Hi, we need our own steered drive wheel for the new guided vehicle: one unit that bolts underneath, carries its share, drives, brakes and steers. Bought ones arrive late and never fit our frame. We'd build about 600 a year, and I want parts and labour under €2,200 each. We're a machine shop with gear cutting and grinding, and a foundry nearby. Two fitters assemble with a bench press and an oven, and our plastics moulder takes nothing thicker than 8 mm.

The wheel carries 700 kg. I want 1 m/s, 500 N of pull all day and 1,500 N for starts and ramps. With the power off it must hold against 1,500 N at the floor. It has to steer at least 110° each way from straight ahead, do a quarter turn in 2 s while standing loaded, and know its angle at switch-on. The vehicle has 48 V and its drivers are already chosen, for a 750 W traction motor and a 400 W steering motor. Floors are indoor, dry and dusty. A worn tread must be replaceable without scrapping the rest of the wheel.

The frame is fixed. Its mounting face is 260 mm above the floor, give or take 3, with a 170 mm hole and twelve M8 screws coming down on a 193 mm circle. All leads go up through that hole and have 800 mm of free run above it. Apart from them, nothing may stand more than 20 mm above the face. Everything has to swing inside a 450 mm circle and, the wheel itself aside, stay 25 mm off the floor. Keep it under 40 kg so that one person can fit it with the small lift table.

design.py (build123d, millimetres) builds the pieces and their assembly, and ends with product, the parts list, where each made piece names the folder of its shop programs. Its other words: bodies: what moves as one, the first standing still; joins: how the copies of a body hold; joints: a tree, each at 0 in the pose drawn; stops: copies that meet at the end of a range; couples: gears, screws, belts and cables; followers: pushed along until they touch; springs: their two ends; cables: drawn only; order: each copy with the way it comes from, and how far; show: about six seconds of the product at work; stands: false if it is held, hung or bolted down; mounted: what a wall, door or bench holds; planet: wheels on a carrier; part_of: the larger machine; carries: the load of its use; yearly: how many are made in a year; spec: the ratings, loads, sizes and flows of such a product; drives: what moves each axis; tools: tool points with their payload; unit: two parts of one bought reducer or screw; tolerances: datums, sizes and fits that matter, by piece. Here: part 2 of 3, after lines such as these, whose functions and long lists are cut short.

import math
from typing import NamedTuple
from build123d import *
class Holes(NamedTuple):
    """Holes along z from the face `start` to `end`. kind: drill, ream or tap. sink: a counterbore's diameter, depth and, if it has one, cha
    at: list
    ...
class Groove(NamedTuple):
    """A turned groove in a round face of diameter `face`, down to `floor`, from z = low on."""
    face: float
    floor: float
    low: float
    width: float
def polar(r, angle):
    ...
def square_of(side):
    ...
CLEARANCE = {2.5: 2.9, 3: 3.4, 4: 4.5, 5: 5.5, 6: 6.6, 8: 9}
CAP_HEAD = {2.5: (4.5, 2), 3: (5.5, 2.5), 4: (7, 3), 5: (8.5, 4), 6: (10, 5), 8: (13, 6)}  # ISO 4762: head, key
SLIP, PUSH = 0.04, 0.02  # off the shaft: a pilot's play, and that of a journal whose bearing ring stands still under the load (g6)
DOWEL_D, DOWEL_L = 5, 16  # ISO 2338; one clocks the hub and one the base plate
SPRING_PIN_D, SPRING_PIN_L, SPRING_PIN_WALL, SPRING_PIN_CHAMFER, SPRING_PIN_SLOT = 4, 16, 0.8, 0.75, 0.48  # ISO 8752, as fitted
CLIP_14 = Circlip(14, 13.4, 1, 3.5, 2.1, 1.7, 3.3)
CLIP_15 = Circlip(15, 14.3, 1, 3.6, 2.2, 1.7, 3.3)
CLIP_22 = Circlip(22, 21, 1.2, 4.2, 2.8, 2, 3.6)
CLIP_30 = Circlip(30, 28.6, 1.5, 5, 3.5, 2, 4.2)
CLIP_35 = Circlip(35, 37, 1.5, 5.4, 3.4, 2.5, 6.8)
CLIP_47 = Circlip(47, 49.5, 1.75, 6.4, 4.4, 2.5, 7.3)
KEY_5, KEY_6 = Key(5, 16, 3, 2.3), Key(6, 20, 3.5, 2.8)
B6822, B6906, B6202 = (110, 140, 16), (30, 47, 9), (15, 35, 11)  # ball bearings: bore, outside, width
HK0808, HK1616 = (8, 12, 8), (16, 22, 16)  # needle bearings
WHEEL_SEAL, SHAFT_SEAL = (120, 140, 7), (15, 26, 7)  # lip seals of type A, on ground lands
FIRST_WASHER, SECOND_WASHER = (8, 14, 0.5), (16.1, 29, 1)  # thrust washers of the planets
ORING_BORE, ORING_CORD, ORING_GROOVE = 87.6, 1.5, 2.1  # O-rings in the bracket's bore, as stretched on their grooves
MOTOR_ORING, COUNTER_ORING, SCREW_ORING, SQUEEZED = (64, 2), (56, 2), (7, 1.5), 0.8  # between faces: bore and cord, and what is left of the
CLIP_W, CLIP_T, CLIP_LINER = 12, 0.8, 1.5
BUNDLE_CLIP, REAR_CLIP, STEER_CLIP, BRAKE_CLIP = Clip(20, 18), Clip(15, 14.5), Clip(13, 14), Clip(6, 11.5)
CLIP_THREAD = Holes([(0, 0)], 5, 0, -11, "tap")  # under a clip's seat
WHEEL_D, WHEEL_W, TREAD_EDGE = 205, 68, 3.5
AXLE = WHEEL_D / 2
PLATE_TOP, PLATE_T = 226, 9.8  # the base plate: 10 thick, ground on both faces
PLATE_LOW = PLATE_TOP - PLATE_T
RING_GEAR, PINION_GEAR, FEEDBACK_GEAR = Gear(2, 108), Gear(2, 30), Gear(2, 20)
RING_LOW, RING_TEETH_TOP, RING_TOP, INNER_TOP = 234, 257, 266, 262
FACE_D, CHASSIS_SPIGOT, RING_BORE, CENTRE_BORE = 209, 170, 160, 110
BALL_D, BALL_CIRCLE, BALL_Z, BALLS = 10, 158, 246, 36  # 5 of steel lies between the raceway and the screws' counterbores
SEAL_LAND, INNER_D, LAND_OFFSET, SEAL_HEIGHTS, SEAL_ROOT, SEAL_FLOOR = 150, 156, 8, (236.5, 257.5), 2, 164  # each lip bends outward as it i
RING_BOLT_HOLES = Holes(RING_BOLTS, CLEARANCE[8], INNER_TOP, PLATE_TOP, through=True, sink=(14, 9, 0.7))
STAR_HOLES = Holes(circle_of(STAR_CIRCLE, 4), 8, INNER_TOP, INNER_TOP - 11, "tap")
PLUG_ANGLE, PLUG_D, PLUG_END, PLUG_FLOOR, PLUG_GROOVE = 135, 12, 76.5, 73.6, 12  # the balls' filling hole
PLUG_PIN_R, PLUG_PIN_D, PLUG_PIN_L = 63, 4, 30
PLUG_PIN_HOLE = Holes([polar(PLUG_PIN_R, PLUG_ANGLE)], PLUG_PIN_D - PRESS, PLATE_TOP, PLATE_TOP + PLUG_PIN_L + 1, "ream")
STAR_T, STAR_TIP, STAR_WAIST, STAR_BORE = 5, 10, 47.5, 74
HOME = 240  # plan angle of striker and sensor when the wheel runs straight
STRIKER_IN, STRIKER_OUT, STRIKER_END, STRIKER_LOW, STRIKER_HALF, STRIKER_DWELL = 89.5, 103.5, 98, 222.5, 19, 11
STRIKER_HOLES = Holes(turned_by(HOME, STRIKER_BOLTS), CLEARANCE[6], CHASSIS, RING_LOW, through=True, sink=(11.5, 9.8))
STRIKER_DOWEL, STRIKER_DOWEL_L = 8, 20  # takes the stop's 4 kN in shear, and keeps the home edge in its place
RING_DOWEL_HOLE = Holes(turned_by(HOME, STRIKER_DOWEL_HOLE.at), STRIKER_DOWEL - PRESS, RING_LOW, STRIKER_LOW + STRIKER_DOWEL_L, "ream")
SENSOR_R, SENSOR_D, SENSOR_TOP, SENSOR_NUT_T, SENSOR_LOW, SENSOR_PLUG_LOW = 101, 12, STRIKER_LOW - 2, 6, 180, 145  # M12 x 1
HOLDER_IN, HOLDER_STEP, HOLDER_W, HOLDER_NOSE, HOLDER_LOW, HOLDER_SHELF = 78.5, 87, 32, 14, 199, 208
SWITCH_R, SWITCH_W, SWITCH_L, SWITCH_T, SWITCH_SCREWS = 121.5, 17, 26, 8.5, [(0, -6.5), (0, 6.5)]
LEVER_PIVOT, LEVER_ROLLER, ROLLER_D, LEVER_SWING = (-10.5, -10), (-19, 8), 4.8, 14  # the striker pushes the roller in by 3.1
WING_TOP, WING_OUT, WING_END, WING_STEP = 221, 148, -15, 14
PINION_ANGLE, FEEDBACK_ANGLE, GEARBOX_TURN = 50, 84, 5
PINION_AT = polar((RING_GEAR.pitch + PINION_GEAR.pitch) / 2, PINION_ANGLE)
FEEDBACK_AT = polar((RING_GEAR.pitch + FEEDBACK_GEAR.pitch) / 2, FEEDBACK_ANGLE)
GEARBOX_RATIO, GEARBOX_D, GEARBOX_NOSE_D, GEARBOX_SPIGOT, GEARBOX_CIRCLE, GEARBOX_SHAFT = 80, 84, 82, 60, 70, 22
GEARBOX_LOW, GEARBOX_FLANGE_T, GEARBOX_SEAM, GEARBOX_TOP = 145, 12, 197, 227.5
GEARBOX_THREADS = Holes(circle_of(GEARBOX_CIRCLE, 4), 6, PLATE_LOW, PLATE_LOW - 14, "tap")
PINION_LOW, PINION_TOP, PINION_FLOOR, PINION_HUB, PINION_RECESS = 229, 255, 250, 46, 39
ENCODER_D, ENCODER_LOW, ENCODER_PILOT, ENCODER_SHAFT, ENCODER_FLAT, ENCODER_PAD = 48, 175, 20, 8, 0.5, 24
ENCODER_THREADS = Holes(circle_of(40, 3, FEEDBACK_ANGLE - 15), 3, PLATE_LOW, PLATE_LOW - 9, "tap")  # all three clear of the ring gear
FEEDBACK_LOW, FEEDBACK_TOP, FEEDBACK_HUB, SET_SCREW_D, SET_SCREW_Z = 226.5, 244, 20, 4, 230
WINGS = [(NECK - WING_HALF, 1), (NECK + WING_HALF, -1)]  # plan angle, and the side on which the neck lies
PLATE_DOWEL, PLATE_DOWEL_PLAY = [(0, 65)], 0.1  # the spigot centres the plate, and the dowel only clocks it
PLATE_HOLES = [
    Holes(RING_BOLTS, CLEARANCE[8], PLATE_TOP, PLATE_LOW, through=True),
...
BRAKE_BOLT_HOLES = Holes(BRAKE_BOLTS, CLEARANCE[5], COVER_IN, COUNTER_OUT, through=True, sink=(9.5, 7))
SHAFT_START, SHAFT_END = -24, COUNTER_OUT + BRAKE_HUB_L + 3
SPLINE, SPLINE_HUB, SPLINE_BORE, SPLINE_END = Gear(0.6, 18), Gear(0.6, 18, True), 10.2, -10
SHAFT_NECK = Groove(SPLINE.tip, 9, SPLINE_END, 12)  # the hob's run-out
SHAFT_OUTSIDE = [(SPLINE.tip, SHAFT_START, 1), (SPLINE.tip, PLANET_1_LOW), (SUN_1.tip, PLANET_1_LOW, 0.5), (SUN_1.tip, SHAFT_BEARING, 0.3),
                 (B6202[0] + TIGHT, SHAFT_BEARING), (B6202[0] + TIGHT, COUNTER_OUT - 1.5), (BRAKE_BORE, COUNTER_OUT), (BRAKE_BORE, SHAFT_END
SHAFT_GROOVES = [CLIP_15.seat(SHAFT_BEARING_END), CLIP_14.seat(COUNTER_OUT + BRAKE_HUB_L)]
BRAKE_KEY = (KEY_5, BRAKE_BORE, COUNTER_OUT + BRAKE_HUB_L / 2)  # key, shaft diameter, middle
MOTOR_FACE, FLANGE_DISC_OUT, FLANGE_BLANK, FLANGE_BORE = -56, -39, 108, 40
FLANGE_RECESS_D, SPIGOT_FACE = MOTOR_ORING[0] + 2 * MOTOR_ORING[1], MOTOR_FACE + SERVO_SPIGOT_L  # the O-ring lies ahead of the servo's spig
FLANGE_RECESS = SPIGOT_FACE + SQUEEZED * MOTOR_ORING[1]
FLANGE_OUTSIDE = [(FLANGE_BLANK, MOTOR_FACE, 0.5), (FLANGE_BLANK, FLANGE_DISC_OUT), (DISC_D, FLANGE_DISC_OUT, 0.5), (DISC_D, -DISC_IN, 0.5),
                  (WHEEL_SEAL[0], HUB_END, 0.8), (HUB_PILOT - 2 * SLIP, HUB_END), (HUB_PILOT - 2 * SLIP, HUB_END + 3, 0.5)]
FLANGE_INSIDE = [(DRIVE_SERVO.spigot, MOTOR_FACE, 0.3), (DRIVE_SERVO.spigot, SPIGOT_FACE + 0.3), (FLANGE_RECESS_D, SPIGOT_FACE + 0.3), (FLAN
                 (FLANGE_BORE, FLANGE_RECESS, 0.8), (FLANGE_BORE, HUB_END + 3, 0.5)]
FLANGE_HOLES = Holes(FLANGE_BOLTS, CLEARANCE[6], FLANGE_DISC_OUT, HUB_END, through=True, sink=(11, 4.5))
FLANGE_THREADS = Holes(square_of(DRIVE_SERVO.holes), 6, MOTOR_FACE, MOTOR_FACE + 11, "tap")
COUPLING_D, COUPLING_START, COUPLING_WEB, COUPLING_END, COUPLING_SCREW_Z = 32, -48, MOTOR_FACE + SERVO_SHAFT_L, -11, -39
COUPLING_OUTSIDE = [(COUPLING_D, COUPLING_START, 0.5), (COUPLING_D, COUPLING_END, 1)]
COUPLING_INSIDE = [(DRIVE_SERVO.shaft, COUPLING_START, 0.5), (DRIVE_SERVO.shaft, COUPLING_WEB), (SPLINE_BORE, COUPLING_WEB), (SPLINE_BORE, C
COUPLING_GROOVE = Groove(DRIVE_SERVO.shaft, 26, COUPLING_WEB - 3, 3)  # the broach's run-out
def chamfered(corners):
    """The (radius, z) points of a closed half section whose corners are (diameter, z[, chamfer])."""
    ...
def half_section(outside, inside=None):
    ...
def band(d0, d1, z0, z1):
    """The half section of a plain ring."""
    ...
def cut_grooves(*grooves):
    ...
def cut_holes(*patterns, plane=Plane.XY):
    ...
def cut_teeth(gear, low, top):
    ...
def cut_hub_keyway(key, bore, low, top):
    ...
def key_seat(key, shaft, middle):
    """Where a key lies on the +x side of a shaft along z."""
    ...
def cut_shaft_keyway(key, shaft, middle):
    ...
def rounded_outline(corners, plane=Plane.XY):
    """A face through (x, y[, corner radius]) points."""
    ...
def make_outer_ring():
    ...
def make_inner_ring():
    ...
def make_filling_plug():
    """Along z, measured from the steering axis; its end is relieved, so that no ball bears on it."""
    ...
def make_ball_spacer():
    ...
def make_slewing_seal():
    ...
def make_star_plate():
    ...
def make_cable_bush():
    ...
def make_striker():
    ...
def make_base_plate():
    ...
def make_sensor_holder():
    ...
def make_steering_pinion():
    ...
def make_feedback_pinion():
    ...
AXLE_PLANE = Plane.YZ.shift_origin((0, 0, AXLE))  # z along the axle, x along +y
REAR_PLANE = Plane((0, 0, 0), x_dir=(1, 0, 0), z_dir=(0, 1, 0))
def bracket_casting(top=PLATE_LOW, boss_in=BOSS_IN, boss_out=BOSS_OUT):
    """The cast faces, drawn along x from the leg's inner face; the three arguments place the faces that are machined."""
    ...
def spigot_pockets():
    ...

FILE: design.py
def make_bracket():
    with BuildPart() as bracket:
        add(bracket_casting())
        revolve(half_section([(CENTRE_BORE - SLIP, PLATE_LOW), (CENTRE_BORE - SLIP, SPIGOT_TOP, 1)]), Axis.Z)
        with BuildSketch(Plane.XY.offset(SPIGOT_FLOOR)):
            add(spigot_pockets())
            Rectangle(2 * FRONT + 2, CHANNEL_W)
        extrude(amount=SPIGOT_TOP - SPIGOT_FLOOR, mode=Mode.SUBTRACT)
        with BuildSketch(Plane.XY.offset(SPIGOT_FLOOR)):  # the cable way on the motor's side
            with Locations((BRIDGE_FROM, 0)):
                RectangleRounded(FRONT, CHANNEL_W, NOTCH_CORNER, align=(Align.MAX, Align.CENTER))
        extrude(amount=ARCH_Z - SPIGOT_FLOOR, mode=Mode.SUBTRACT)
        bore = [(BOSS_BORE + 1.6, BOSS_IN), (BOSS_BORE, BOSS_IN + 0.8), (BOSS_BORE, BOSS_OUT - 0.8), (BOSS_BORE + 1.6, BOSS_OUT), (RELIEF_D, BOSS_OUT), (RELIEF_D, FRONT + 1)]
        revolve(AXLE_PLANE * half_section(bore), Axis((0, 0, AXLE), (1, 0, 0)), mode=Mode.SUBTRACT)
        with BuildSketch(REAR_PLANE.offset(CLIP_SEAT)):
            with Locations((CLIP_X, -CLIP_Z)):
                Rectangle(CLIP_SEAT_D, 4 * (CLIP_Z - ARCH_Z))
        extrude(amount=5, mode=Mode.SUBTRACT)
        with Locations((BOSS_IN, FLAT_Y, FLAT_TOP)):
            Box(FRONT - BOSS_IN + 1, 5, FLAT_TOP - AXLE, align=(Align.MIN, Align.MIN, Align.MAX), mode=Mode.SUBTRACT)
        cut_holes(*BRACKET_THREADS, PLATE_DOWEL_HOLE, CHANNEL_THREADS)
        cut_holes(*BOSS_HOLES, plane=AXLE_PLANE)
        cut_holes(CLIP_THREAD, plane=REAR_CLIP_SEAT)
    return bracket.part


# ---- Wheel and gearing
def make_tyre():
    with BuildPart() as tyre:
        revolve(half_section(TYRE_OUTSIDE, TYRE_INSIDE), Axis.Z)
        fillet(tyre.edges().filter_by(GeomType.CIRCLE).group_by(SortBy.RADIUS)[-1], TREAD_EDGE)
        cut_grooves(*TYRE_GROOVES)
    return tyre.part


def make_rim():
    with BuildPart() as rim:
        revolve(half_section(RIM_OUTSIDE, RIM_INSIDE), Axis.Z)
        cut_grooves(*RIM_GROOVES)
        cut_teeth(RING_2, -TEETH_HALF, TEETH_HALF)
    return rim.part


def make_hub():
    """The standing axle, which is also the carrier of the second planets."""
    with BuildPart() as hub:
        revolve(half_section(HUB_OUTSIDE, HUB_INSIDE), Axis.Z)
        cut_grooves(*HUB_GROOVES)
        for angle in PLANET_2_ANGLES:
            with BuildSketch(Plane((*polar(WINDOW_FLOOR, angle), 0), x_dir=(0, 0, 1), z_dir=(*polar(1, angle), 0))):
                RectangleRounded(2 * WINDOW_HALF, WINDOW_W, WINDOW_R)
            extrude(amount=B6822[0] / 2, mode=Mode.SUBTRACT)
        cut_holes(HUB_THREADS, HUB_DOWEL_HOLE, HUB_END_THREADS, HUB_PIN_HOLES, KNOCK_OUT_HOLES)
    return hub.part


def make_hub_collar():
    with BuildPart() as collar:
        revolve(half_section(COLLAR_OUTSIDE, COLLAR_INSIDE), Axis.Z)
    return collar.part


def make_second_planet():
    with BuildPart() as planet:
        revolve(half_section(PLANET_2_OUTSIDE, PLANET_2_INSIDE), Axis.Z)
        cut_teeth(PLANET_2, -PLANET_2_HALF, PLANET_2_HALF)
    return planet.part


def make_first_planet():
    with BuildPart() as planet:
        revolve(half_section(PLANET_1_OUTSIDE, PLANET_1_INSIDE), Axis.Z)
        cut_teeth(PLANET_1, 0, PLANET_1_W)
    return planet.part


def make_carrier():
    """The first planets' carrier, in one piece with the hollow second sun."""
    with BuildPart() as carrier:
        revolve(half_section(CARRIER_OUTSIDE, CARRIER_INSIDE), Axis.Z)
        cut_grooves(CARRIER_GROOVE)
        cut_holes(CARRIER_PIN_HOLES)
        cut_teeth(SUN_2, -TEETH_HALF, SUN_2_END)
    return carrier.part


def make_carrier_cheek():
    """The three legs between its pockets stop on the carrier, and so keep the planets' end float."""
    with BuildPart() as cheek:
        revolve(half_section(CHEEK_OUTSIDE, CHEEK_INSIDE), Axis.Z)
        with BuildSketch(Plane.XY.offset(HUB_NOSE)):
            with Locations(PINS_1):
                Circle(CHEEK_POCKET / 2)
        extrude(amount=CHEEK_LOW - HUB_NOSE, mode=Mode.SUBTRACT)
        cut_holes(CHEEK_HOLES)
    return cheek.part


def make_fixed_ring():
    with BuildPart() as ring:
        revolve(half_section(FIXED_OUTSIDE, FIXED_INSIDE), Axis.Z)
        cut_holes(FIXED_HOLES)
        cut_teeth(RING_1, FIXED_LOW, FIXED_TOP)
    return ring.part


def make_sun_shaft():
    with BuildPart() as shaft:
        revolve(half_section(SHAFT_OUTSIDE), Axis.Z)
        cut_grooves(SHAFT_NECK, *SHAFT_GROOVES)
        cut_shaft_keyway(*BRAKE_KEY)
        cut_teeth(SPLINE, SHAFT_START, SPLINE_END)
        cut_teeth(SUN_1, PLANET_1_LOW, SHAFT_BEARING)
    return shaft.part


def make_coupling():
    with BuildPart() as coupling:
        revolve(half_section(COUPLING_OUTSIDE, COUPLING_INSIDE), Axis.Z)
        cut_grooves(COUPLING_GROOVE)
        cut_hub_keyway(DRIVE_SERVO.key, DRIVE_SERVO.shaft, COUPLING_START, COUPLING_WEB - 1)
        cut_holes(Holes([(0, -COUPLING_SCREW_Z)], SET_SCREW_D, COUPLING_D / 2, 0, "tap", True), plane=REAR_PLANE)
        cut_teeth(SPLINE_HUB, COUPLING_WEB, COUPLING_END)
    return coupling.part


def make_motor_flange():
    with BuildPart() as flange:
        revolve(half_section(FLANGE_OUTSIDE, FLANGE_INSIDE), Axis.Z)
        with BuildSketch(Plane.XY.offset(MOTOR_FACE)):  # squared to the servo's frame
            Circle(DISC_D / 2)
            Rectangle(DRIVE_SERVO.frame, DRIVE_SERVO.frame, mode=Mode.SUBTRACT)
        extrude(amount=FLANGE_DISC_OUT - MOTOR_FACE, mode=Mode.SUBTRACT)
        cut_holes(FLANGE_HOLES, FLANGE_THREADS)
    return flange.part


def make_brake_adapter():
    with BuildPart() as adapter:
        revolve(half_section(ADAPTER_OUTSIDE, ADAPTER_INSIDE), Axis.Z)
        cut_grooves(*ADAPTER_GROOVES)
        cut_holes(ADAPTER_BOLT_HOLES, ADAPTER_THREADS, ADAPTER_DOWEL_HOLES)
    return adapter.part


def make_counter_plate():
    with BuildPart() as plate:
        revolve(half_section(COUNTER_OUTSIDE, COUNTER_INSIDE), Axis.Z)
        cut_holes(COUNTER_HOLES)
    return plate.part


COVER_OUTSIDE = [(COVER_D - 0.1, COVER_IN, 0.4), (COVER_D - 0.1, BRAKE_END, 0.2), (COVER_BOSS, BRAKE_END), (COVER_BOSS - 1.5, BRAKE_END + COVER_BOSS_H)]
COVER_DOME_R = ((COVER_OUTSIDE[-1][0] / 2) ** 2 + (COVER_DOME - COVER_BOSS_H) ** 2) / (2 * (COVER_DOME - COVER_BOSS_H))


def make_brake_cover():
    with BuildPart() as cover:
        with BuildSketch(Plane.XZ):
            with BuildLine():
                rim = Polyline(*chamfered([(0, COVER_IN)] + COVER_OUTSIDE))
                RadiusArc(rim @ 1, (0, BRAKE_END + COVER_DOME), -COVER_DOME_R)
                Line((0, BRAKE_END + COVER_DOME), (0, COVER_IN))
            make_face()
        revolve(axis=Axis.Z)
        cut_holes(COVER_HOLES)
    return cover.part


# ---- Bought units
def lathe_shape(outside, inside=None):
    with BuildPart() as shape:
        revolve(half_section(outside, inside), Axis.Z)
    return shape.part


def make_plain_ring(bore, outside, width):
    return lathe_shape([(outside, 0), (outside, width)], [(bore, 0), (bore, width)])


def servo_outlets(servo):
    """Planes of the power and the encoder outlet on the terminal box: the traction servo's face the flange, the steering servo's face aft."""
    y, back = (servo.frame + BOX_H) / 2, 1 - servo.length
    if servo is DRIVE_SERVO:
        return [Plane((x, y, back + BOX_L), z_dir=(0, 0, 1)) for x in (-9, 9)]
    return [Plane((-BOX_W / 2, y, back + z), z_dir=(-1, 0, 0)) for z in (7, BOX_L - 8)]


def make_servo_case(servo):
    frame, back = servo.frame, -servo.length
    with BuildSketch() as outline:
        Rectangle(frame, frame)
        with GridLocations(frame, frame, 2, 2):
            RectangleRounded(2 * SERVO_NOTCH, 2 * SERVO_NOTCH, 6.5, mode=Mode.SUBTRACT)
        fillet([v for v in outline.vertices() if max(abs(v.X), abs(v.Y)) > frame / 2 - 0.1], 2.5)
    with BuildPart() as case:
        extrude(outline.sketch, back)
        chamfer(case.faces().sort_by(Axis.Z)[0].edges(), 1)
        with BuildSketch():
            RectangleRounded(frame, frame, SERVO_CORNER)
            with Locations(square_of(servo.holes)):
                Circle(CLEARANCE[6] / 2, mode=Mode.SUBTRACT)
        extrude(amount=-SERVO_FLANGE)
        revolve(half_section([(servo.spigot, 0), (servo.spigot, SERVO_SPIGOT_L, 0.5)]), Axis.Z)
        with BuildSketch(Plane.XY.offset(-SERVO_FLANGE)):
            with PolarLocations(frame / 2, 3, 180, 270):  # the terminal box's side is plain
                with Locations(*[(0, side * y) for y in SERVO_RIBS for side in (-1, 1)]):
                    Rectangle(2, 1.6)
        extrude(amount=back + SERVO_SEAMS[1] + SERVO_FLANGE, mode=Mode.SUBTRACT)
        with BuildSketch(*[Plane.XY.offset(back + z) for z in SERVO_SEAMS]):
            Rectangle(frame + 2, frame + 2)
            add(outline.sketch.scale(0.99), mode=Mode.SUBTRACT)
        extrude(amount=0.5, mode=Mode.SUBTRACT)
        with BuildPart() as box:
            with Locations((0, frame / 2 - 1, back + 1)):
                Box(BOX_W, BOX_H + 1, BOX_L, align=(Align.CENTER, Align.MIN, Align.MIN))
            fillet(box.edges().filter_by(Axis.Y), 2.5)
            chamfer(box.faces().sort_by(Axis.Y)[-1].edges(), 1.5)
        with BuildSketch(REAR_PLANE.offset(frame / 2 + BOX_H)):  # the box's screw in its well
            with Locations((BOX_W / 2 - 8, servo.length - BOX_L + 7)):
                Circle(3.5)
                Circle(CAP_HEAD[3][0] / 2, mode=Mode.SUBTRACT)
                RegularPolygon(CAP_HEAD[3][1] / 2, 6, major_radius=False)
        extrude(amount=-3, mode=Mode.SUBTRACT)
        with BuildSketch(*servo_outlets(servo)):
            RegularPolygon(BOX_OUTLET / 2, 6)
        extrude(amount=3)
        room = [(50, back + 3), (50, back + STATOR_BACK - 5), (servo.shaft + 0.1, back + STATOR_BACK - 5), (servo.shaft + 0.1, back + STATOR_BACK - 1),
                (frame - 8, back + STATOR_BACK - 1), (frame - 8, 1 - STATOR_FRONT), (servo.shaft + 0.1, 1 - STATOR_FRONT), (servo.shaft + 0.1, SERVO_SPIGOT_L)]
        revolve(half_section(room), Axis.Z, mode=Mode.SUBTRACT)
    return case.part


def make_servo_stator(servo):
    """Twelve wound poles."""
    low, top = STATOR_BACK - servo.length, -STATOR_FRONT
    with BuildPart() as stator:
        revolve(band(ROTOR_D + 1, servo.frame - 8, low, top), Axis.Z)
        with PolarLocations(ROTOR_D / 2, 12):
            Box(servo.frame - ROTOR_D - 18, 2, 2 * servo.length, mode=Mode.SUBTRACT)
    return stator.part


def make_servo_board(servo):
    """The encoder's board, behind the shaft's end."""
    return lathe_shape([(50, 5 - servo.length), (50, 6.6 - servo.length)])


def make_servo_rotor(servo):
    d, low, top = servo.shaft, STATOR_BACK + 2 - servo.length, -STATOR_FRONT - 2
    with BuildPart() as rotor:
        revolve(half_section([(d, 9 - servo.length), (d, low), (ROTOR_D, low), (ROTOR_D, top), (d, top), (d, SERVO_SHAFT_L, 0.8)]), Axis.Z)
        cut_shaft_keyway(servo.key, d, SERVO_KEY_Z)
    return rotor.part


GEARBOX_FLANGE_THREADS = Holes(square_of(STEER_SERVO.holes), 6, GEARBOX_LOW, GEARBOX_LOW + GEARBOX_FLANGE_T, "tap", True)
GEARBOX_SUN, GEARBOX_DRUM, GEARBOX_COLLAR = (GEARBOX_LOW + 33, 30), (PLATE_LOW - 18, 66), 34  # top and diameter of input hub and output carrier
PINION_KEY_Z = (PINION_LOW + PINION_FLOOR) / 2
STEER_CLIP_SEAT = Plane((-26, STEER_SERVO.frame / 2, GEARBOX_LOW + GEARBOX_FLANGE_T / 2), x_dir=(1, 0, 0), z_dir=(0, 1, 0))  # on the flange's rear edge


def make_gearbox_housing():
    with BuildPart() as housing:
        with BuildSketch(Plane.XY.offset(GEARBOX_LOW)):
            RectangleRounded(STEER_SERVO.frame, STEER_SERVO.frame, SERVO_CORNER)
        extrude(amount=GEARBOX_FLANGE_T)
        revolve(half_section([(GEARBOX_D, GEARBOX_LOW), (GEARBOX_D, GEARBOX_SEAM, 0.8), (GEARBOX_NOSE_D, GEARBOX_SEAM), (GEARBOX_NOSE_D, PLATE_LOW, 0.5),
                              (GEARBOX_SPIGOT, PLATE_LOW), (GEARBOX_SPIGOT, PLATE_TOP, 0.5), (56, PLATE_TOP), (56, GEARBOX_TOP, 0.5)]), Axis.Z)
        room = [(STEER_SERVO.spigot, GEARBOX_LOW), (STEER_SERVO.spigot, GEARBOX_LOW + 3.5), (24, GEARBOX_LOW + 3.5), (24, GEARBOX_LOW + 4.9),
                (GEARBOX_SUN[1] + 0.1, GEARBOX_LOW + 4.9), (GEARBOX_SUN[1] + 0.1, GEARBOX_SUN[0]),
                (GEARBOX_DRUM[1] + 2, GEARBOX_SUN[0]), (GEARBOX_DRUM[1] + 2, GEARBOX_DRUM[0] + 0.1), (GEARBOX_COLLAR + 0.1, GEARBOX_DRUM[0] + 0.1),
                (GEARBOX_COLLAR + 0.1, GEARBOX_TOP - 1), (52, GEARBOX_TOP - 1), (52, GEARBOX_TOP)]
        revolve(half_section(room), Axis.Z, mode=Mode.SUBTRACT)
        cut_holes(GEARBOX_FLANGE_THREADS, GEARBOX_THREADS._replace(through=True))
        cut_holes(CLIP_THREAD, plane=STEER_CLIP_SEAT)
    return housing.part


def make_gearbox_output():
    with BuildPart() as output:
        revolve(half_section([(GEARBOX_DRUM[1], GEARBOX_SUN[0] + 0.5), (GEARBOX_DRUM[1], GEARBOX_DRUM[0]), (GEARBOX_COLLAR, GEARBOX_DRUM[0]), (GEARBOX_COLLAR, PINION_LOW),
                              (GEARBOX_SHAFT, PINION_LOW), (GEARBOX_SHAFT, PINION_TOP, 0.8)]), Axis.Z)
        cut_grooves(CLIP_22.seat(PINION_FLOOR))
        cut_shaft_keyway(KEY_6, GEARBOX_SHAFT, PINION_KEY_Z)
        cut_shaft_keyway(KEY_6, GEARBOX_SHAFT, PINION_TOP - KEY_6.b)  # the keyway runs out at the shaft's end
    return output.part


def make_gearbox_input():
    low, bottom = GEARBOX_LOW + 5, GEARBOX_LOW + SERVO_SHAFT_L + 1
    with BuildPart() as hub:
        revolve(half_section([(GEARBOX_SUN[1], low), (GEARBOX_SUN[1], GEARBOX_SUN[0])],
                             [(STEER_SERVO.shaft, low, 0.5), (STEER_SERVO.shaft, bottom), (0, bottom), (0, GEARBOX_SUN[0])]), Axis.Z)
        cut_hub_keyway(STEER_SERVO.key, STEER_SERVO.shaft, low, bottom)
    return hub.part


ENCODER_SEAM, ENCODER_GLAND = PLATE_LOW - 7, (10, 12, 10)
ENCODER_OUTLET = Plane((ENCODER_D / 2 + 2, -ENCODER_GLAND[1] / 2, ENCODER_LOW + 7), z_dir=(0, -1, 0))  # the lead leaves along the case's side


def make_encoder_case():
    with BuildPart() as case:
        revolve(half_section([(ENCODER_D, ENCODER_LOW, 2), (ENCODER_D, PLATE_LOW, 1), (ENCODER_PILOT, PLATE_LOW), (ENCODER_PILOT, PLATE_LOW + 6, 0.5)],
                             [(0, ENCODER_LOW), (0, ENCODER_LOW + 15), (ENCODER_SHAFT + 0.1, ENCODER_LOW + 15), (ENCODER_SHAFT + 0.1, PLATE_LOW + 6)]), Axis.Z)
        cut_grooves(Groove(ENCODER_D, ENCODER_D - 0.8, ENCODER_SEAM, 0.6))
        with BuildSketch(ENCODER_OUTLET):
            RectangleRounded(*ENCODER_GLAND[::2], 2)
        extrude(amount=-ENCODER_GLAND[1])
        cut_holes(ENCODER_THREADS)
    return case.part

def make_encoder_shaft():
    with BuildPart() as shaft:
        revolve(half_section([(ENCODER_SHAFT, ENCODER_LOW + 15.1), (ENCODER_SHAFT, FEEDBACK_TOP - 1, 0.5)]), Axis.Z)
        with Locations((ENCODER_SHAFT / 2 - ENCODER_FLAT, 0, FEEDBACK_LOW)):
            Box(2, ENCODER_SHAFT, FEEDBACK_TOP - FEEDBACK_LOW, align=(Align.MIN, Align.CENTER, Align.MIN), mode=Mode.SUBTRACT)
    return shaft.part


def make_home_sensor():
    return lathe_shape([(SENSOR_D, SENSOR_LOW, 0.5), (SENSOR_D, HOLDER_SHELF + 6), (10, HOLDER_SHELF + 6), (10, SENSOR_TOP, 0.8)])


def make_sensor_collar():
    with BuildPart() as collar:
        revolve(rounded_outline([(SENSOR_D / 2, 0), (7.7, 0, 0.5), (7.7, 3.5, 1.5), (SENSOR_D / 2, 3.5)], Plane.XZ), Axis.Z)
    return collar.part


def make_sensor_plug():
    """M12 A-coded cable socket with its coupling nut and lamp."""
    top = HOLDER_LOW - SENSOR_NUT_T - 0.5
    with BuildPart() as plug:
        revolve(half_section([(8, SENSOR_PLUG_LOW, 1), (8, SENSOR_PLUG_LOW + 3), (13.5, SENSOR_PLUG_LOW + 3, 1.5), (13.5, 174), (15.2, 174, 0.6), (15.2, top, 0.6)],
                             [(0, SENSOR_PLUG_LOW), (0, SENSOR_LOW), (SENSOR_D, SENSOR_LOW), (SENSOR_D, top)]), Axis.Z)
        with BuildSketch(Plane((0, 0, 167), z_dir=(*polar(1, 55), 0)).offset(6)):
            Circle(2)
        extrude(amount=2, mode=Mode.SUBTRACT)
        with BuildSketch(Plane((0, 0, 162), x_dir=(-1, 0, 0), z_dir=(0, 1, 0)).offset(5.5)):
            Rectangle(10, 1.5)
        extrude(amount=2, mode=Mode.SUBTRACT)
    return plug.part


def make_limit_switch():
    """Sealed, with the lever's pivot at -x; its middle plane is z = 0, so that it is turned over for the other side."""
    with BuildPart() as switch:
        with BuildSketch():
            RectangleRounded(SWITCH_W, SWITCH_L, 1)
            with Locations(SWITCH_SCREWS):
                Circle(CLEARANCE[2.5] / 2, mode=Mode.SUBTRACT)
        extrude(amount=SWITCH_T / 2, both=True)
        with BuildSketch():
            with Locations((LEVER_PIVOT[0] + 0.8, LEVER_PIVOT[1])):
                SlotOverall(5, 3.4)
        extrude(amount=SWITCH_T / 2 - 1, both=True)
        with Locations(LEVER_PIVOT):
            Box(4, 5, 4.2, mode=Mode.SUBTRACT)
            Cylinder(0.85, SWITCH_T, mode=Mode.SUBTRACT)
    return switch.part


def make_switch_lever():
    reach = Vector(LEVER_ROLLER) - Vector(LEVER_PIVOT)
    with BuildPart() as lever:
        with Locations(Location(LEVER_PIVOT, math.degrees(math.atan2(reach.Y, reach.X)))):
            Cylinder(0.8, SWITCH_T - 2)
            Box(reach.length, 0.5, 4, align=(Align.MIN, Align.CENTER, Align.CENTER))
        with Locations(LEVER_ROLLER):
            Cylinder(ROLLER_D / 2, 4)
    return lever.part


GLAND_PLANE = Plane((0, 0, GLAND_Z), x_dir=(0, 0, 1), z_dir=(*polar(1, GLAND_ANGLE), 0)).offset(BRAKE_D / 2)
BRAKE_CLIP_ANGLE, BRAKE_CLIP_Z, BRAKE_FLAT = 315, 138, 0.5  # a flat for the lead's clip, low at the rear
BRAKE_CLIP_SEAT = Plane((0, 0, BRAKE_CLIP_Z), x_dir=(0, 0, 1), z_dir=(*polar(1, BRAKE_CLIP_ANGLE), 0)).offset(BRAKE_D / 2 - BRAKE_FLAT)


def make_brake_magnet():
    with BuildPart() as magnet:
        revolve(half_section([(BAND_BORE, MAGNET_IN), (BAND_BORE, BAND_END + 0.6), (BRAKE_D, BAND_END + 0.6, 1.2), (BRAKE_D, BRAKE_END - 3), (COVER_D + 1.4, BRAKE_END)],
                             [(BRAKE_HUB_D + 3, MAGNET_IN), (BRAKE_HUB_D + 3, COVER_IN), (COVER_D, COVER_IN), (COVER_D, BRAKE_END)]), Axis.Z)
        revolve(band(COIL_IN, COIL_OUT, MAGNET_IN, MAGNET_IN + COIL_L), Axis.Z, mode=Mode.SUBTRACT)
        with BuildSketch(Plane.XY.offset(MAGNET_IN)):  # sleeves, which set the air gap and guide the armature
            with Locations(BRAKE_BOLTS):
                Circle(SLEEVE_D / 2)
        extrude(amount=COUNTER_OUT - MAGNET_IN)
        with BuildSketch(GLAND_PLANE):
            RectangleRounded(12, 11, 2)
        extrude(amount=GLAND_H, both=True)
        with BuildSketch(BRAKE_CLIP_SEAT):
            Rectangle(2 * (BRAKE_CLIP_Z - BAND_END), 2 * CLIP_W)
        extrude(amount=2 * BRAKE_FLAT, mode=Mode.SUBTRACT)
        cut_holes(CLIP_THREAD, plane=BRAKE_CLIP_SEAT)
        cut_holes(BRAKE_BOLT_HOLES, COVER_THREADS, Holes(BRAKE_SPRINGS, BRAKE_SPRING_D + 0.4, MAGNET_IN, MAGNET_IN + BRAKE_SPRING_DEPTH, through=True))
    return magnet.part


def make_brake_armature():
    with BuildPart() as armature:
        with BuildSketch(Plane.XY.offset(COUNTER_OUT + LINING_T)):
            Circle(BAND_BORE / 2 - 1)
            Circle(BRAKE_HUB_D / 2 + 1.5, mode=Mode.SUBTRACT)
            with Locations(BRAKE_BOLTS):
                Circle(SLEEVE_D / 2 + 0.05, mode=Mode.SUBTRACT)
        extrude(amount=ARMATURE_T)
    return armature.part


def make_brake_rotor():
    with BuildPart() as rotor:
        revolve(half_section([(LINING_D, COUNTER_OUT), (LINING_D, COUNTER_OUT + LINING_T), (BRAKE_HUB_D, COUNTER_OUT + LINING_T), (BRAKE_HUB_D, COUNTER_OUT + BRAKE_HUB_L, 0.5)],
                             [(BRAKE_BORE, COUNTER_OUT), (BRAKE_BORE, COUNTER_OUT + BRAKE_HUB_L)]), Axis.Z)
        cut_hub_keyway(KEY_5, BRAKE_BORE, COUNTER_OUT, COUNTER_OUT + BRAKE_HUB_L)
    return rotor.part


def make_dust_band():
    r, middle = BRAKE_D / 2, (COUNTER_OUT + BAND_END) / 2
    with BuildPart() as dust_band:
        with BuildSketch(Plane.XZ):
            with BuildLine():
                for low, top in ((COUNTER_OUT, middle), (middle, BAND_END)):
                    ThreePointArc((r, low), (r + BEAD_H, (low + top) / 2), (r, top))
                Polyline((r, BAND_END), (BAND_BORE / 2, BAND_END), (BAND_BORE / 2, COUNTER_OUT), (r, COUNTER_OUT))
            make_face()
        revolve(axis=Axis.Z)
    return dust_band.part


# ---- Standard parts
def cut_hexagon_socket(key, top, depth):
    with BuildSketch(Plane.XY.offset(top)) as socket:
        RegularPolygon(key / 2, 6, major_radius=False)
    extrude(socket.sketch, -depth, mode=Mode.SUBTRACT)


def make_cap_screw(d, length):
    head, key = CAP_HEAD[d]
    with BuildPart() as screw:
        revolve(half_section([(d, -length, 0.1 * d), (d, 0), (head, 0), (head, d, 0.1 * d)]), Axis.Z)
        cut_hexagon_socket(key, d, 0.55 * d)
    return screw.part


def make_button_screw():
    """ISO 7380 M8 x 14."""
    with BuildPart() as screw:
        with BuildSketch(Plane.XZ):
            with BuildLine():
                Polyline((2.9, 4.4), (0, 4.4), (0, -14), (3.4, -14), (4, -13.4), (4, 0), (7, 0), (7, 0.7))
                RadiusArc((7, 0.7), (2.9, 4.4), -6.5)
            make_face()
        revolve(axis=Axis.Z)
        cut_hexagon_socket(5, 4.4, 2.8)
    return screw.part


def make_hexagon_bolt():
    """ISO 4017 M6 x 20."""
    with BuildPart() as bolt:
        with BuildSketch():
            RegularPolygon(5, 6, major_radius=False)
        extrude(amount=4)
        revolve(half_section([(12, 0), (12, 3.4), (10, 4)]), Axis.Z, mode=Mode.INTERSECT)
        revolve(half_section([(6, -20, 0.6), (6, 0)]), Axis.Z)
    return bolt.part


def make_set_screw():
    """ISO 4026 M4 x 6."""
    with BuildPart() as screw:
        revolve(half_section([(SET_SCREW_D, -6, 0.5), (SET_SCREW_D, 0)]), Axis.Z)
        cut_hexagon_socket(2, 0, 2)
    return screw.part


def make_sensor_nut():
    """ISO 4035 M12 x 1."""
    with BuildPart() as nut:
        with BuildSketch():
            RegularPolygon(9, 6, major_radius=False)
        extrude(amount=SENSOR_NUT_T)
        revolve(half_section([(21, 0, 1.4), (21, SENSOR_NUT_T, 1.4)], [(SENSOR_D, 0), (SENSOR_D, SENSOR_NUT_T)]), Axis.Z, mode=Mode.INTERSECT)
    return nut.part


def make_dowel(d, length):
    edge = min(0.1 * d, 0.8)
    return lathe_shape([(d, 0, edge), (d, length, edge)])


def make_spring_pin():
    """As it sits in its hole, from z = 0 down, with the slot at -y."""
    with BuildPart() as pin:
        with Locations((0, 0, -SPRING_PIN_L / 2)):
            Cylinder(SPRING_PIN_D / 2, SPRING_PIN_L)
            chamfer(pin.edges().filter_by(GeomType.CIRCLE), SPRING_PIN_CHAMFER, 0.5 * SPRING_PIN_WALL)
            Cylinder(SPRING_PIN_D / 2 - SPRING_PIN_WALL, SPRING_PIN_L, mode=Mode.SUBTRACT)
        with Locations((0, -SPRING_PIN_D / 2, -SPRING_PIN_L / 2)):
            Box(SPRING_PIN_SLOT, SPRING_PIN_D, SPRING_PIN_L, mode=Mode.SUBTRACT)
    return pin.part


def make_key(key):
    with BuildPart() as part:
        with BuildSketch():
            SlotOverall(key.length, key.b)
        extrude(amount=key.b)
        chamfer(part.faces().sort_by(Axis.Z)[-1].edges(), 0.25)
    return part.part


def make_circlip(clip):
    """As it sits in its groove, with the gap at -x."""
    r, way = clip.groove / 2, math.copysign(1, clip.d - clip.groove)
    across = clip.gap / 2 + clip.hole
    eyes = [(-math.sqrt((r + way * (clip.lug - clip.hole)) ** 2 - across**2), side * across) for side in (-1, 1)]
    with BuildPart() as ring:
        with BuildSketch():
            with Locations((0.2 * way * clip.back, 0)):
                Circle(r + 0.8 * way * clip.back if way > 0 else r + clip.back)
                if way < 0:
                    Circle(r - 0.8 * clip.back, mode=Mode.SUBTRACT)
            with Locations(eyes):
                Circle(0.95 * clip.hole)
                Circle(clip.hole / 2, mode=Mode.SUBTRACT)
            Circle(r, mode=Mode.SUBTRACT if way > 0 else Mode.INTERSECT)
            Rectangle(2 * r, clip.gap, align=(Align.MAX, Align.CENTER), mode=Mode.SUBTRACT)
        extrude(amount=clip.t)
    return ring.part


def make_bearing_ring(size, outer):
    bore, outside, width = size
    middle, ball = (bore + outside) / 2, (outside - bore) * 0.27
    with BuildPart() as ring:
        d0, d1 = (middle + ball * 0.9, outside) if outer else (bore, middle - ball * 0.7)
        revolve(half_section([(d1, 0, 0.3), (d1, width, 0.3)], [(d0, 0, 0.3), (d0, width, 0.3)]), Axis.Z)
        with Locations((0, 0, width / 2)):
            Torus(middle / 2, ball / 2 + 0.01, mode=Mode.SUBTRACT)
    return ring.part


def make_bearing_balls(size):
    bore, outside, width = size
    middle, ball = (bore + outside) / 2, (outside - bore) * 0.27
    with BuildPart() as balls:
        revolve(band(middle - 0.3 * ball, middle + 0.3 * ball, width / 2 - 0.1 * ball, width / 2 + 0.1 * ball), Axis.Z)
        with Locations((0, 0, width / 2)):
            with PolarLocations(middle / 2, round(middle / ball * 1.5), 5):
                Sphere(ball / 2)
    return balls.part


def make_needle_bearing(size):
    bore, outside, width = size
    return lathe_shape([(outside, 0, 0.4), (outside, width, 0.4)],
                       [(bore + 0.6, 0), (bore + 0.6, 0.8), (bore + 0.03, 0.8), (bore + 0.03, width - 0.8), (bore + 0.6, width - 0.8), (bore + 0.6, width)])


def make_lip_seal(size):
    """Its air side lies on z = 0."""
    bore, outside, width = size
    with BuildPart() as seal:
        with BuildSketch(Plane.XZ):
            r, out = bore / 2, outside / 2
            Polygon((out - 0.4, 0), (out, 0.7), (out, width - 0.7), (out - 0.4, width), (out - 1.5, width), (out - 1.5, 2), (r + 2.2, 2), (r + 2.5, width - 0.4),
                    (r + 1.3, width - 0.4), (r, 0.72 * width), (r + 1.3, 2), (r + 1.4, 0), align=None)
        revolve(axis=Axis.Z)
    return seal.part


def make_o_ring(bore, cord):
    with BuildPart() as ring:
        Torus((bore + cord) / 2, cord / 2)
    return ring.part


def make_ball():
    with BuildPart() as ball:
        Sphere(BALL_D / 2)
    return ball.part


def make_cable_clip(size):
    """A rubber-lined P-clip on z = 0, with its screw on the z axis and the leads along y at -x."""
    with BuildPart() as clip:
        with BuildSketch(Plane.XZ):
            with Locations((-size.reach, 0)):
                Rectangle(size.reach + CLIP_W / 2, 2 * CLIP_T, align=Align.MIN)
                with Locations((0, size.loop)):
                    Circle(size.loop)
                    Circle(size.d / 2, mode=Mode.SUBTRACT)
        extrude(amount=CLIP_W / 2, both=True)
        fillet(clip.edges().filter_by(Axis.Z).group_by(Axis.X)[-1], 0.4 * CLIP_W)
        Cylinder(CLEARANCE[5] / 2, 4 * CLIP_T, mode=Mode.SUBTRACT)
    return clip.part


# ---- Where the teeth stand
def mesh(gear, turn, mate, toward):
    """The turn of a gear that lies in the direction `toward` from its mate, when that stands at `turn`."""
    if mate.inner:
        return toward - (toward - turn) * mate.teeth / gear.teeth
    return toward + 180 + (180 + (toward - turn) * mate.teeth) / gear.teeth


def nearest(turn, gear, wanted):
    step = 360 / gear.teeth
    return turn + step * round((wanted - turn) / step)


PLANET_2_ANGLES = [PLANET_2_FIRST + 120 * k for k in range(3)]
PLANET_2_TURNS = [mesh(PLANET_2, 0, RING_2, a) for a in PLANET_2_ANGLES]
CARRIER_TURN = nearest(mesh(SUN_2, PLANET_2_TURNS[0], PLANET_2, PLANET_2_ANGLES[0] + 180), SUN_2, 90)
PLANET_1_ANGLES = [CARRIER_TURN + 120 * k for k in range(3)]
PLANET_1_TURNS = [mesh(PLANET_1, 0, RING_1, a) for a in PLANET_1_ANGLES]
SHAFT_TURN = nearest(mesh(SUN_1, PLANET_1_TURNS[0], PLANET_1, PLANET_1_ANGLES[0] + 180), SUN_1, 90)
PINION_TURN = nearest(mesh(PINION_GEAR, 0, RING_GEAR, PINION_ANGLE), PINION_GEAR, 75)
FEEDBACK_TURN = nearest(mesh(FEEDBACK_GEAR, 0, RING_GEAR, FEEDBACK_ANGLE), FEEDBACK_GEAR, FEEDBACK_ANGLE + 15)
FIRST_RATIO, SECOND_RATIO, STEER_RATIO = 1 + RING_1.teeth / SUN_1.teeth, RING_2.teeth / SUN_2.teeth, RING_GEAR.teeth / PINION_GEAR.teeth


# ---- Places
def upright(at=(0, 0), z=0.0, turn=0.0):
    return Pos(*at, z) * Rot(0, 0, turn)


def on_axle(at=(0, 0), z=0.0, turn=0.0):
    return Location(AXLE_PLANE) * upright(at, z, turn)


def screws(place, holes):
    """A screw's place in each hole: its head bears on the face, or on the counterbore's floor."""
    way = math.copysign(1, holes.end - holes.start)
    return [place(at, holes.start + way * (holes.sink[1] if holes.sink else 0)) * (OVER if way > 0 else Location()) for at in holes.at]


OVER = Rot(180, 0, 0)
STEER_SERVO_PLACE = upright(PINION_AT, GEARBOX_LOW, GEARBOX_TURN - 90)
DRIVE_SERVO_PLACE = on_axle(z=MOTOR_FACE)
PINION_PLACE, FEEDBACK_PLACE = upright(PINION_AT, 0, PINION_TURN), upright(FEEDBACK_AT, 0, FEEDBACK_TURN)
SHAFT_PLACE, CARRIER_PLACE = on_axle(turn=SHAFT_TURN), on_axle(turn=CARRIER_TURN)
SENSOR_AT = polar(SENSOR_R, HOME)
SWITCH_PLACES = [upright(polar(SWITCH_R, angle), WING_TOP + SWITCH_T / 2, angle) * (Location() if side > 0 else OVER) for angle, side in WINGS]
PLANET_1_PLACES = [on_axle(polar(ORBIT_1, a), PLANET_1_LOW, turn) for a, turn in zip(PLANET_1_ANGLES, PLANET_1_TURNS)]
PLANET_2_PLACES = [on_axle(polar(ORBIT_2, a), 0, turn) for a, turn in zip(PLANET_2_ANGLES, PLANET_2_TURNS)]
BALL_ANGLES = [360 / BALLS * k for k in range(BALLS)]  # from the filling plug
SPACER_ANGLES, SPACER_R = [a + 180 / BALLS for a in BALL_ANGLES], BALL_CIRCLE / 2 * math.cos(math.pi / BALLS)
GEARBOX_PLACE = upright(PINION_AT, 0, GEARBOX_TURN)
REAR_CLIP_PLACE, STEER_CLIP_PLACE, BRAKE_CLIP_PLACE = Location(REAR_CLIP_SEAT), GEARBOX_PLACE * Location(STEER_CLIP_SEAT), on_axle() * Location(BRAKE_CLIP_SEAT)
BUNDLE_CLIP_PLACE, CHANNEL_CLIP_PLACE = [upright(at, SPIGOT_TOP + 2 * CLIP_T, math.copysign(90, at[1])) * OVER for at in CHANNEL_CLIPS]
CLIP_SCREW_PLACES = ([place * Pos(0, 0, 2 * CLIP_T) for place in (REAR_CLIP_PLACE, STEER_CLIP_PLACE, BRAKE_CLIP_PLACE)]
                     + [place * OVER for place in (BUNDLE_CLIP_PLACE, CHANNEL_CLIP_PLACE)])
BRAKE_SPRING_L = BRAKE_SPRING_DEPTH + AIR_GAP

if __name__ == "__main__":
    ball, spacer, slewing_seal = make_ball(), make_ball_spacer(), make_slewing_seal()
    o_ring, screw_o_ring = make_o_ring(ORING_BORE, ORING_CORD), make_o_ring(*SCREW_ORING)
    first_planet, second_planet = make_first_planet(), make_second_planet()
    first_needles, second_needles = make_needle_bearing(HK0808), make_needle_bearing(HK1616)
    first_washer, second_washer = make_plain_ring(*FIRST_WASHER), make_plain_ring(*SECOND_WASHER)
    first_pin, second_pin, fixed_dowel = make_dowel(HK0808[0], PIN_1_L), make_dowel(HK1616[0], PIN_2_L), make_spring_pin()
    wheel_bearing = [make_bearing_ring(B6822, True), make_bearing_ring(B6822, False), make_bearing_balls(B6822)]
    wheel_bearings = [on_axle(z=BEARING_IN), on_axle(z=-BEARING_OUT)]
    wheel_seal, key_5, key_6, set_screw, brake_clip = make_lip_seal(WHEEL_SEAL), make_key(KEY_5), make_key(KEY_6), make_set_screw(), make_cable_clip(BRAKE_CLIP)
    switch, lever, brake_spring = make_limit_switch(), make_switch_lever(), make_plain_ring(BRAKE_SPRING_D - 2.4, BRAKE_SPRING_D, BRAKE_SPRING_L)
    button_screw, hexagon_bolt, dowel = make_button_screw(), make_hexagon_bolt(), make_dowel(DOWEL_D, DOWEL_L)
    cap = {size: make_cap_screw(*size) for size in ((8, 50), (8, 45), (6, 50), (6, 30), (6, 16), (5, 70), (5, 10), (4, 16), (3, 16), (2.5, 12), (2.5, 8))}
    assembly = Compound(children=[
        Location() * make_outer_ring(),  # Outer ring-1
        Location() * make_inner_ring(),  # Inner ring-1
        *[upright(turn=PLUG_ANGLE + a) * Pos(BALL_CIRCLE / 2, 0, BALL_Z) * ball for a in BALL_ANGLES],  # Ball
        *[upright(turn=PLUG_ANGLE + a) * Pos(SPACER_R, 0, BALL_Z) * Rot(90, 0, 0) * spacer for a in SPACER_ANGLES],  # Ball spacer
        upright(z=BALL_Z, turn=PLUG_ANGLE) * Location(Plane.YZ) * make_filling_plug(),  # Filling plug-1
        upright(PLUG_PIN_HOLE.at[0], PLATE_TOP + 0.5) * make_dowel(PLUG_PIN_D, PLUG_PIN_L),  # Plug pin-1
        upright(z=SEAL_HEIGHTS[1]) * slewing_seal,  # Slewing seal-1
        upright(z=SEAL_HEIGHTS[0]) * OVER * slewing_seal,  # Slewing seal-2
        upright(turn=HOME) * make_striker(),  # Striker-1
        upright(RING_DOWEL_HOLE.at[0], STRIKER_LOW) * make_dowel(STRIKER_DOWEL, STRIKER_DOWEL_L),  # Striker dowel-1
        *[place * cap[6, 30] for place in screws(upright, STRIKER_HOLES)],  # Striker screw
        *[place * cap[8, 50] for place in screws(upright, RING_BOLT_HOLES) if place.position.X > BRIDGE_FROM],  # Ring screw
        *[place * cap[8, 45] for place in screws(upright, RING_BOLT_HOLES) if place.position.X < BRIDGE_FROM],  # Tail screw
        upright(z=INNER_TOP) * make_star_plate(),  # Star plate-1
        upright(z=INNER_TOP + STAR_T / 2) * make_cable_bush(),  # Cable bush-1
        *[upright(at, INNER_TOP + STAR_T) * button_screw for at in STAR_HOLES.at],  # Star screw
        Location() * make_base_plate(),  # Base plate-1
        GEARBOX_PLACE * make_gearbox_housing(),  # Steering gearbox-1
        PINION_PLACE * make_gearbox_output(),  # Gearbox output-1
        PINION_PLACE * make_gearbox_input(),  # Gearbox input-1
        *[place * hexagon_bolt for place in screws(upright, PLATE_HOLES[1])],  # Gearbox bolt
        PINION_PLACE * make_steering_pinion(),  # Steering pinion-1
        PINION_PLACE * Location(key_seat(KEY_6, GEARBOX_SHAFT, PINION_KEY_Z)) * key_6,  # Key 6x20-1
        PINION_PLACE * Pos(0, 0, PINION_FLOOR) * Rot(0, 0, -30) * make_circlip(CLIP_22),  # Pinion circlip-1
        STEER_SERVO_PLACE * make_servo_case(STEER_SERVO),  # Steering servo-1
        STEER_SERVO_PLACE * make_servo_stator(STEER_SERVO),  # Steering servo stator-1
        STEER_SERVO_PLACE * make_servo_board(STEER_SERVO),  # Steering servo encoder-1
        PINION_PLACE * Pos(0, 0, GEARBOX_LOW) * make_servo_rotor(STEER_SERVO),  # Steering servo rotor-1
        PINION_PLACE * Location(key_seat(KEY_5, STEER_SERVO.shaft, GEARBOX_LOW + SERVO_KEY_Z)) * key_5,  # Key 5x16-1
        *[STEER_SERVO_PLACE * Pos(*at, -SERVO_FLANGE) * OVER * cap[6, 16] for at in square_of(STEER_SERVO.holes)],  # Steering servo screw
        upright(FEEDBACK_AT) * make_encoder_case(),  # Angle encoder-1
        FEEDBACK_PLACE * make_encoder_shaft(),  # Angle encoder shaft-1
        *[place * cap[3, 16] for place in screws(upright, PLATE_HOLES[3])],  # Encoder screw
        FEEDBACK_PLACE * make_feedback_pinion(),  # Feedback pinion-1
        FEEDBACK_PLACE * Pos(ENCODER_SHAFT / 2 - ENCODER_FLAT + 6, 0, SET_SCREW_Z) * Rot(0, 90, 0) * set_screw,  # Set screw-1
        *[place * switch for place in SWITCH_PLACES],  # Limit switch
        *[place * lever for place in SWITCH_PLACES],  # Switch lever
        *[upright(at, WING_TOP + SWITCH_T) * cap[2.5, 12] for at in PLATE_HOLES[4].at],  # Switch screw
        upright(turn=HOME) * make_sensor_holder(),  # Sensor holder-1
        *[place * cap[4, 16] for place in screws(upright, PLATE_HOLES[2])],  # Holder screw
        upright(SENSOR_AT) * make_home_sensor(),  # Home sensor-1
        upright(SENSOR_AT, HOLDER_SHELF) * make_plain_ring(SENSOR_D + 0.2, 16, 1.5),  # Sensor washer-1
        upright(SENSOR_AT, HOLDER_SHELF + 1.5) * make_sensor_collar(),  # Sensor ring nut-1
        upright(SENSOR_AT, HOLDER_LOW - SENSOR_NUT_T, 30) * make_sensor_nut(),  # Sensor nut-1
        upright(SENSOR_AT, 0, HOME) * make_sensor_plug(),  # Sensor plug-1
        Location() * make_bracket(),  # Bracket-1
        upright(PLATE_DOWEL[0], PLATE_DOWEL_HOLE.end) * dowel,  # Dowel-1
        REAR_CLIP_PLACE * make_cable_clip(REAR_CLIP),  # Cable clip-1
        STEER_CLIP_PLACE * make_cable_clip(STEER_CLIP),  # Steering lead clip-1
        BUNDLE_CLIP_PLACE * make_cable_clip(BUNDLE_CLIP),  # Bundle clip-1
        *[place * brake_clip for place in (BRAKE_CLIP_PLACE, CHANNEL_CLIP_PLACE)],  # Brake lead clip
        *[place * cap[5, 10] for place in CLIP_SCREW_PLACES],  # Clip screw
        on_axle() * make_hub(),  # Hub-1
        on_axle() * make_hub_collar(),  # Hub collar-1
        on_axle(HUB_DOWEL[0], BOSS_IN - DOWEL_L / 2) * dowel,  # Dowel-2
        *[on_axle(z=groove.low + groove.width / 2) * o_ring for groove in (HUB_GROOVES[0], ADAPTER_GROOVES[0])],  # O-ring
        on_axle() * make_rim(),  # Rim-1
        on_axle() * make_tyre(),  # Tyre-1
        *[place * wheel_bearing[0] for place in wheel_bearings],  # Wheel bearing outer ring
        *[place * wheel_bearing[1] for place in wheel_bearings],  # Wheel bearing inner ring
        *[place * wheel_bearing[2] for place in wheel_bearings],  # Wheel bearing balls
        on_axle(z=RIM_HALF) * OVER * wheel_seal,  # Wheel seal-1
        on_axle(z=-RIM_HALF) * wheel_seal,  # Wheel seal-2
        *[place * second_planet for place in PLANET_2_PLACES],  # Second planet
        *[place * Pos(0, 0, -HK1616[2] / 2) * second_needles for place in PLANET_2_PLACES],  # Second needle bearing
        *[place * Pos(0, 0, z) * second_washer for place in PLANET_2_PLACES for z in (-WASHER_FLOOR - SECOND_WASHER[2], WASHER_FLOOR)],  # Second thrust washer
        *[on_axle(at, HUB_END + 0.5) * second_pin for at in HUB_PIN_HOLES.at],  # Second planet pin
        CARRIER_PLACE * make_carrier(),  # Carrier-1
        CARRIER_PLACE * make_carrier_cheek(),  # Carrier cheek-1
        *[place * first_planet for place in PLANET_1_PLACES],  # First planet
        *[place * Pos(0, 0, (PLANET_1_W - HK0808[2]) / 2) * first_needles for place in PLANET_1_PLACES],  # First needle bearing
        *[CARRIER_PLACE * Pos(*at, z) * first_washer for at in PINS_1 for z in (HUB_NOSE, CHEEK_LOW - FIRST_WASHER[2])],  # First thrust washer
        *[CARRIER_PLACE * Pos(*at, CARRIER_BACK) * first_pin for at in PINS_1],  # First planet pin
        on_axle(z=CARRIER_BEARING) * make_bearing_ring(B6906, True),  # Gear bearing outer ring-1
        on_axle(z=CARRIER_BEARING) * make_bearing_ring(B6906, False),  # Gear bearing inner ring-1
        on_axle(z=CARRIER_BEARING) * make_bearing_balls(B6906),  # Gear bearing balls-1
        on_axle(z=CARRIER_SHOULDER) * make_circlip(CLIP_47),  # Bore circlip 47-1
        on_axle(z=CARRIER_BEARING - CLIP_30.t) * make_circlip(CLIP_30),  # Shaft circlip 30-1
        on_axle() * make_fixed_ring(),  # Fixed ring gear-1
        *[on_axle((x, y), ADAPTER_IN + SPRING_PIN_L / 2, math.degrees(math.atan2(y, x))) * fixed_dowel for x, y in FIXED_DOWELS],  # Ring gear dowel
        on_axle() * make_brake_adapter(),  # Brake adapter-1
        *[place * cap[6, 50] for place in screws(on_axle, ADAPTER_BOLT_HOLES)],  # Hub screw
        SHAFT_PLACE * make_sun_shaft(),  # Sun shaft-1
        on_axle(z=SHAFT_BEARING) * make_bearing_ring(B6202, True),  # Shaft bearing outer ring-1
        on_axle(z=SHAFT_BEARING) * make_bearing_ring(B6202, False),  # Shaft bearing inner ring-1
        on_axle(z=SHAFT_BEARING) * make_bearing_balls(B6202),  # Shaft bearing balls-1
        on_axle(z=SHAFT_BEARING_END) * make_circlip(CLIP_35),  # Bore circlip 35-1
        on_axle(z=SHAFT_BEARING_END) * make_circlip(CLIP_15),  # Shaft circlip 15-1
        SHAFT_PLACE * Location(key_seat(*BRAKE_KEY)) * key_5,  # Key 5x16-2
        on_axle(z=(ADAPTER_RECESS + COUNTER_IN) / 2) * make_o_ring(*COUNTER_ORING),  # Counter plate O-ring-1
        on_axle() * make_counter_plate(),  # Counter plate-1
        on_axle(z=COUNTER_INSIDE[1][1]) * OVER * make_lip_seal(SHAFT_SEAL),  # Shaft seal-1
        on_axle() * make_brake_magnet(),  # Brake magnet-1
        on_axle(z=MAGNET_IN + 1) * make_plain_ring(COIL_IN, COIL_OUT, COIL_L - 1),  # Brake coil-1
        on_axle() * make_brake_armature(),  # Brake armature-1
        *[on_axle(at, MAGNET_IN - AIR_GAP) * brake_spring for at in BRAKE_SPRINGS],  # Brake spring
        SHAFT_PLACE * make_brake_rotor(),  # Brake rotor-1
        on_axle() * make_dust_band(),  # Brake dust band-1
        on_axle(z=COUNTER_OUT + BRAKE_HUB_L) * make_circlip(CLIP_14),  # Shaft circlip 14-1
        *[place * cap[5, 70] for place in screws(on_axle, BRAKE_BOLT_HOLES)],  # Brake screw
        on_axle() * make_brake_cover(),  # Brake cover-1
        *[place * cap[2.5, 8] for place in screws(on_axle, COVER_HOLES)],  # Cover screw
        *[on_axle(at, HUB_END + HUB_END_THREADS.sink[1] / 2) * screw_o_ring for at in FLANGE_BOLTS],  # Screw O-ring
        on_axle() * make_motor_flange(),  # Motor flange-1
        on_axle(z=(SPIGOT_FACE + FLANGE_RECESS) / 2) * make_o_ring(*MOTOR_ORING),  # Motor O-ring-1
        *[place * cap[6, 16] for place in screws(on_axle, FLANGE_HOLES)],  # Flange screw
        SHAFT_PLACE * make_coupling(),  # Coupling-1
        SHAFT_PLACE * Pos(0, DRIVE_SERVO.shaft / 2 + 6, COUPLING_SCREW_Z) * Rot(-90, 0, 0) * set_screw,  # Set screw-2
        DRIVE_SERVO_PLACE * make_servo_case(DRIVE_SERVO),  # Traction servo-1
        DRIVE_SERVO_PLACE * make_servo_stator(DRIVE_SERVO),  # Traction servo stator-1
        DRIVE_SERVO_PLACE * make_servo_board(DRIVE_SERVO),  # Traction servo encoder-1
        SHAFT_PLACE * Pos(0, 0, MOTOR_FACE) * make_servo_rotor(DRIVE_SERVO),  # Traction servo rotor-1

        SHAFT_PLACE * Location(key_seat(KEY_6, DRIVE_SERVO.shaft, MOTOR_FACE + SERVO_KEY_Z)) * key_6,  # Key 6x20-2
        *[DRIVE_SERVO_PLACE * Pos(*at, -SERVO_FLANGE) * OVER * cap[6, 16] for at in square_of(DRIVE_SERVO.holes)],  # Traction servo screw
    ])


# ---- Leads. The brake's climbs the cable way on its own side, and the rest rise as one bundle on the motor's side
LEAD_END, BEND, FOOT_BEND, BUSH_BEND = 274, 3.1, 33, 26  # a lead's least bend, in diameters; the bundle's radii before and after its clip
# Where each lead lies in the bundle's clip (y, z), and the height at which it turns up into the bundle
LANES = {"power": (-5.3, -1.6), "signal": (2.3, 6.7), "steering power": (4.7, -4.5, 159), "steering signal": (1.6, 1, 146), "encoder": (-1.2, -7.4, 140),
         "sensor": (-3.8, 6.7, 180), "near": [(8.6, -1.9, 184), (1.9, -8.9, 187), (5.8, 2.7, 186)], "far": [(-1.1, 4.9, 154), (7.4, 0.4, 185), (-0.9, 9, 146)]}
REAR_LANES = {"steering power": (2.3, 3.2), "steering signal": (2.7, -3.6), "encoder": (-3, -3.8), "near": [(-3.3, 5.6), (-5, 4.3), (-1.6, 6.3)]}  # and in the rear clip


def in_clip(place, size, across=0.0, up=0.0, along=0.0):
    """A point near the middle of a clip's loop: toward its screw, off its seat, and along the leads."""
    return (place * Pos(across - size.reach, along, size.loop + up)).position


def lead(d, finish, corners):
    """Straight runs and round bends through (x, y, z[, radius]), from an outlet up through the bush."""
    points = [Vector(*tuple(c)[:3]) for c in corners]
    ways = [(b - a).normalized() for a, b in zip(points, points[1:])]
    through = [("swivel", points[0], ways[0])]
    for corner, at, before, after in zip(corners[1:], points[1:], ways, ways[1:]):
        reach = max([BEND * d, *tuple(corner)[3:]]) * math.tan(math.radians(before.get_angle(after) / 2))
        through += [("swivel", at - before * reach, before), ("swivel", at + after * reach, after)]
    through[-1] = ("frame", points[-1], ways[-1])
    return {"d": d, "finish": finish, "through": [[body, list(at), list(way)] for body, at, way in through]}


def from_outlet(place, plane, stand, run):
    return [(place * Location(plane.offset(z))).position for z in (stand, stand + run)]


def rise(y, z, *low):
    """From under the bracket's notch, through the bundle's clip and up the bush."""
    x, y, high = in_clip(BUNDLE_CLIP_PLACE, BUNDLE_CLIP, -y, -z)
    before, after = FOOT_BEND + z, BUSH_BEND - z
    foot, head = x - CLIP_W / 2 - before, x + CLIP_W / 2 + after
    return [*[(foot, y, at) for at in low], (foot, y, high, before), (head, y, high, after), (head, y, LEAD_END)]


def by_the_rear(x, rear, lane):
    """From x through the rear clip, and round the wheel's edge into the bundle."""
    at, up = in_clip(REAR_CLIP_PLACE, REAR_CLIP, *rear[::-1]), rise(*lane)
    return [(x, at.Y, at.Z), (up[0][0], at.Y, at.Z), *up]
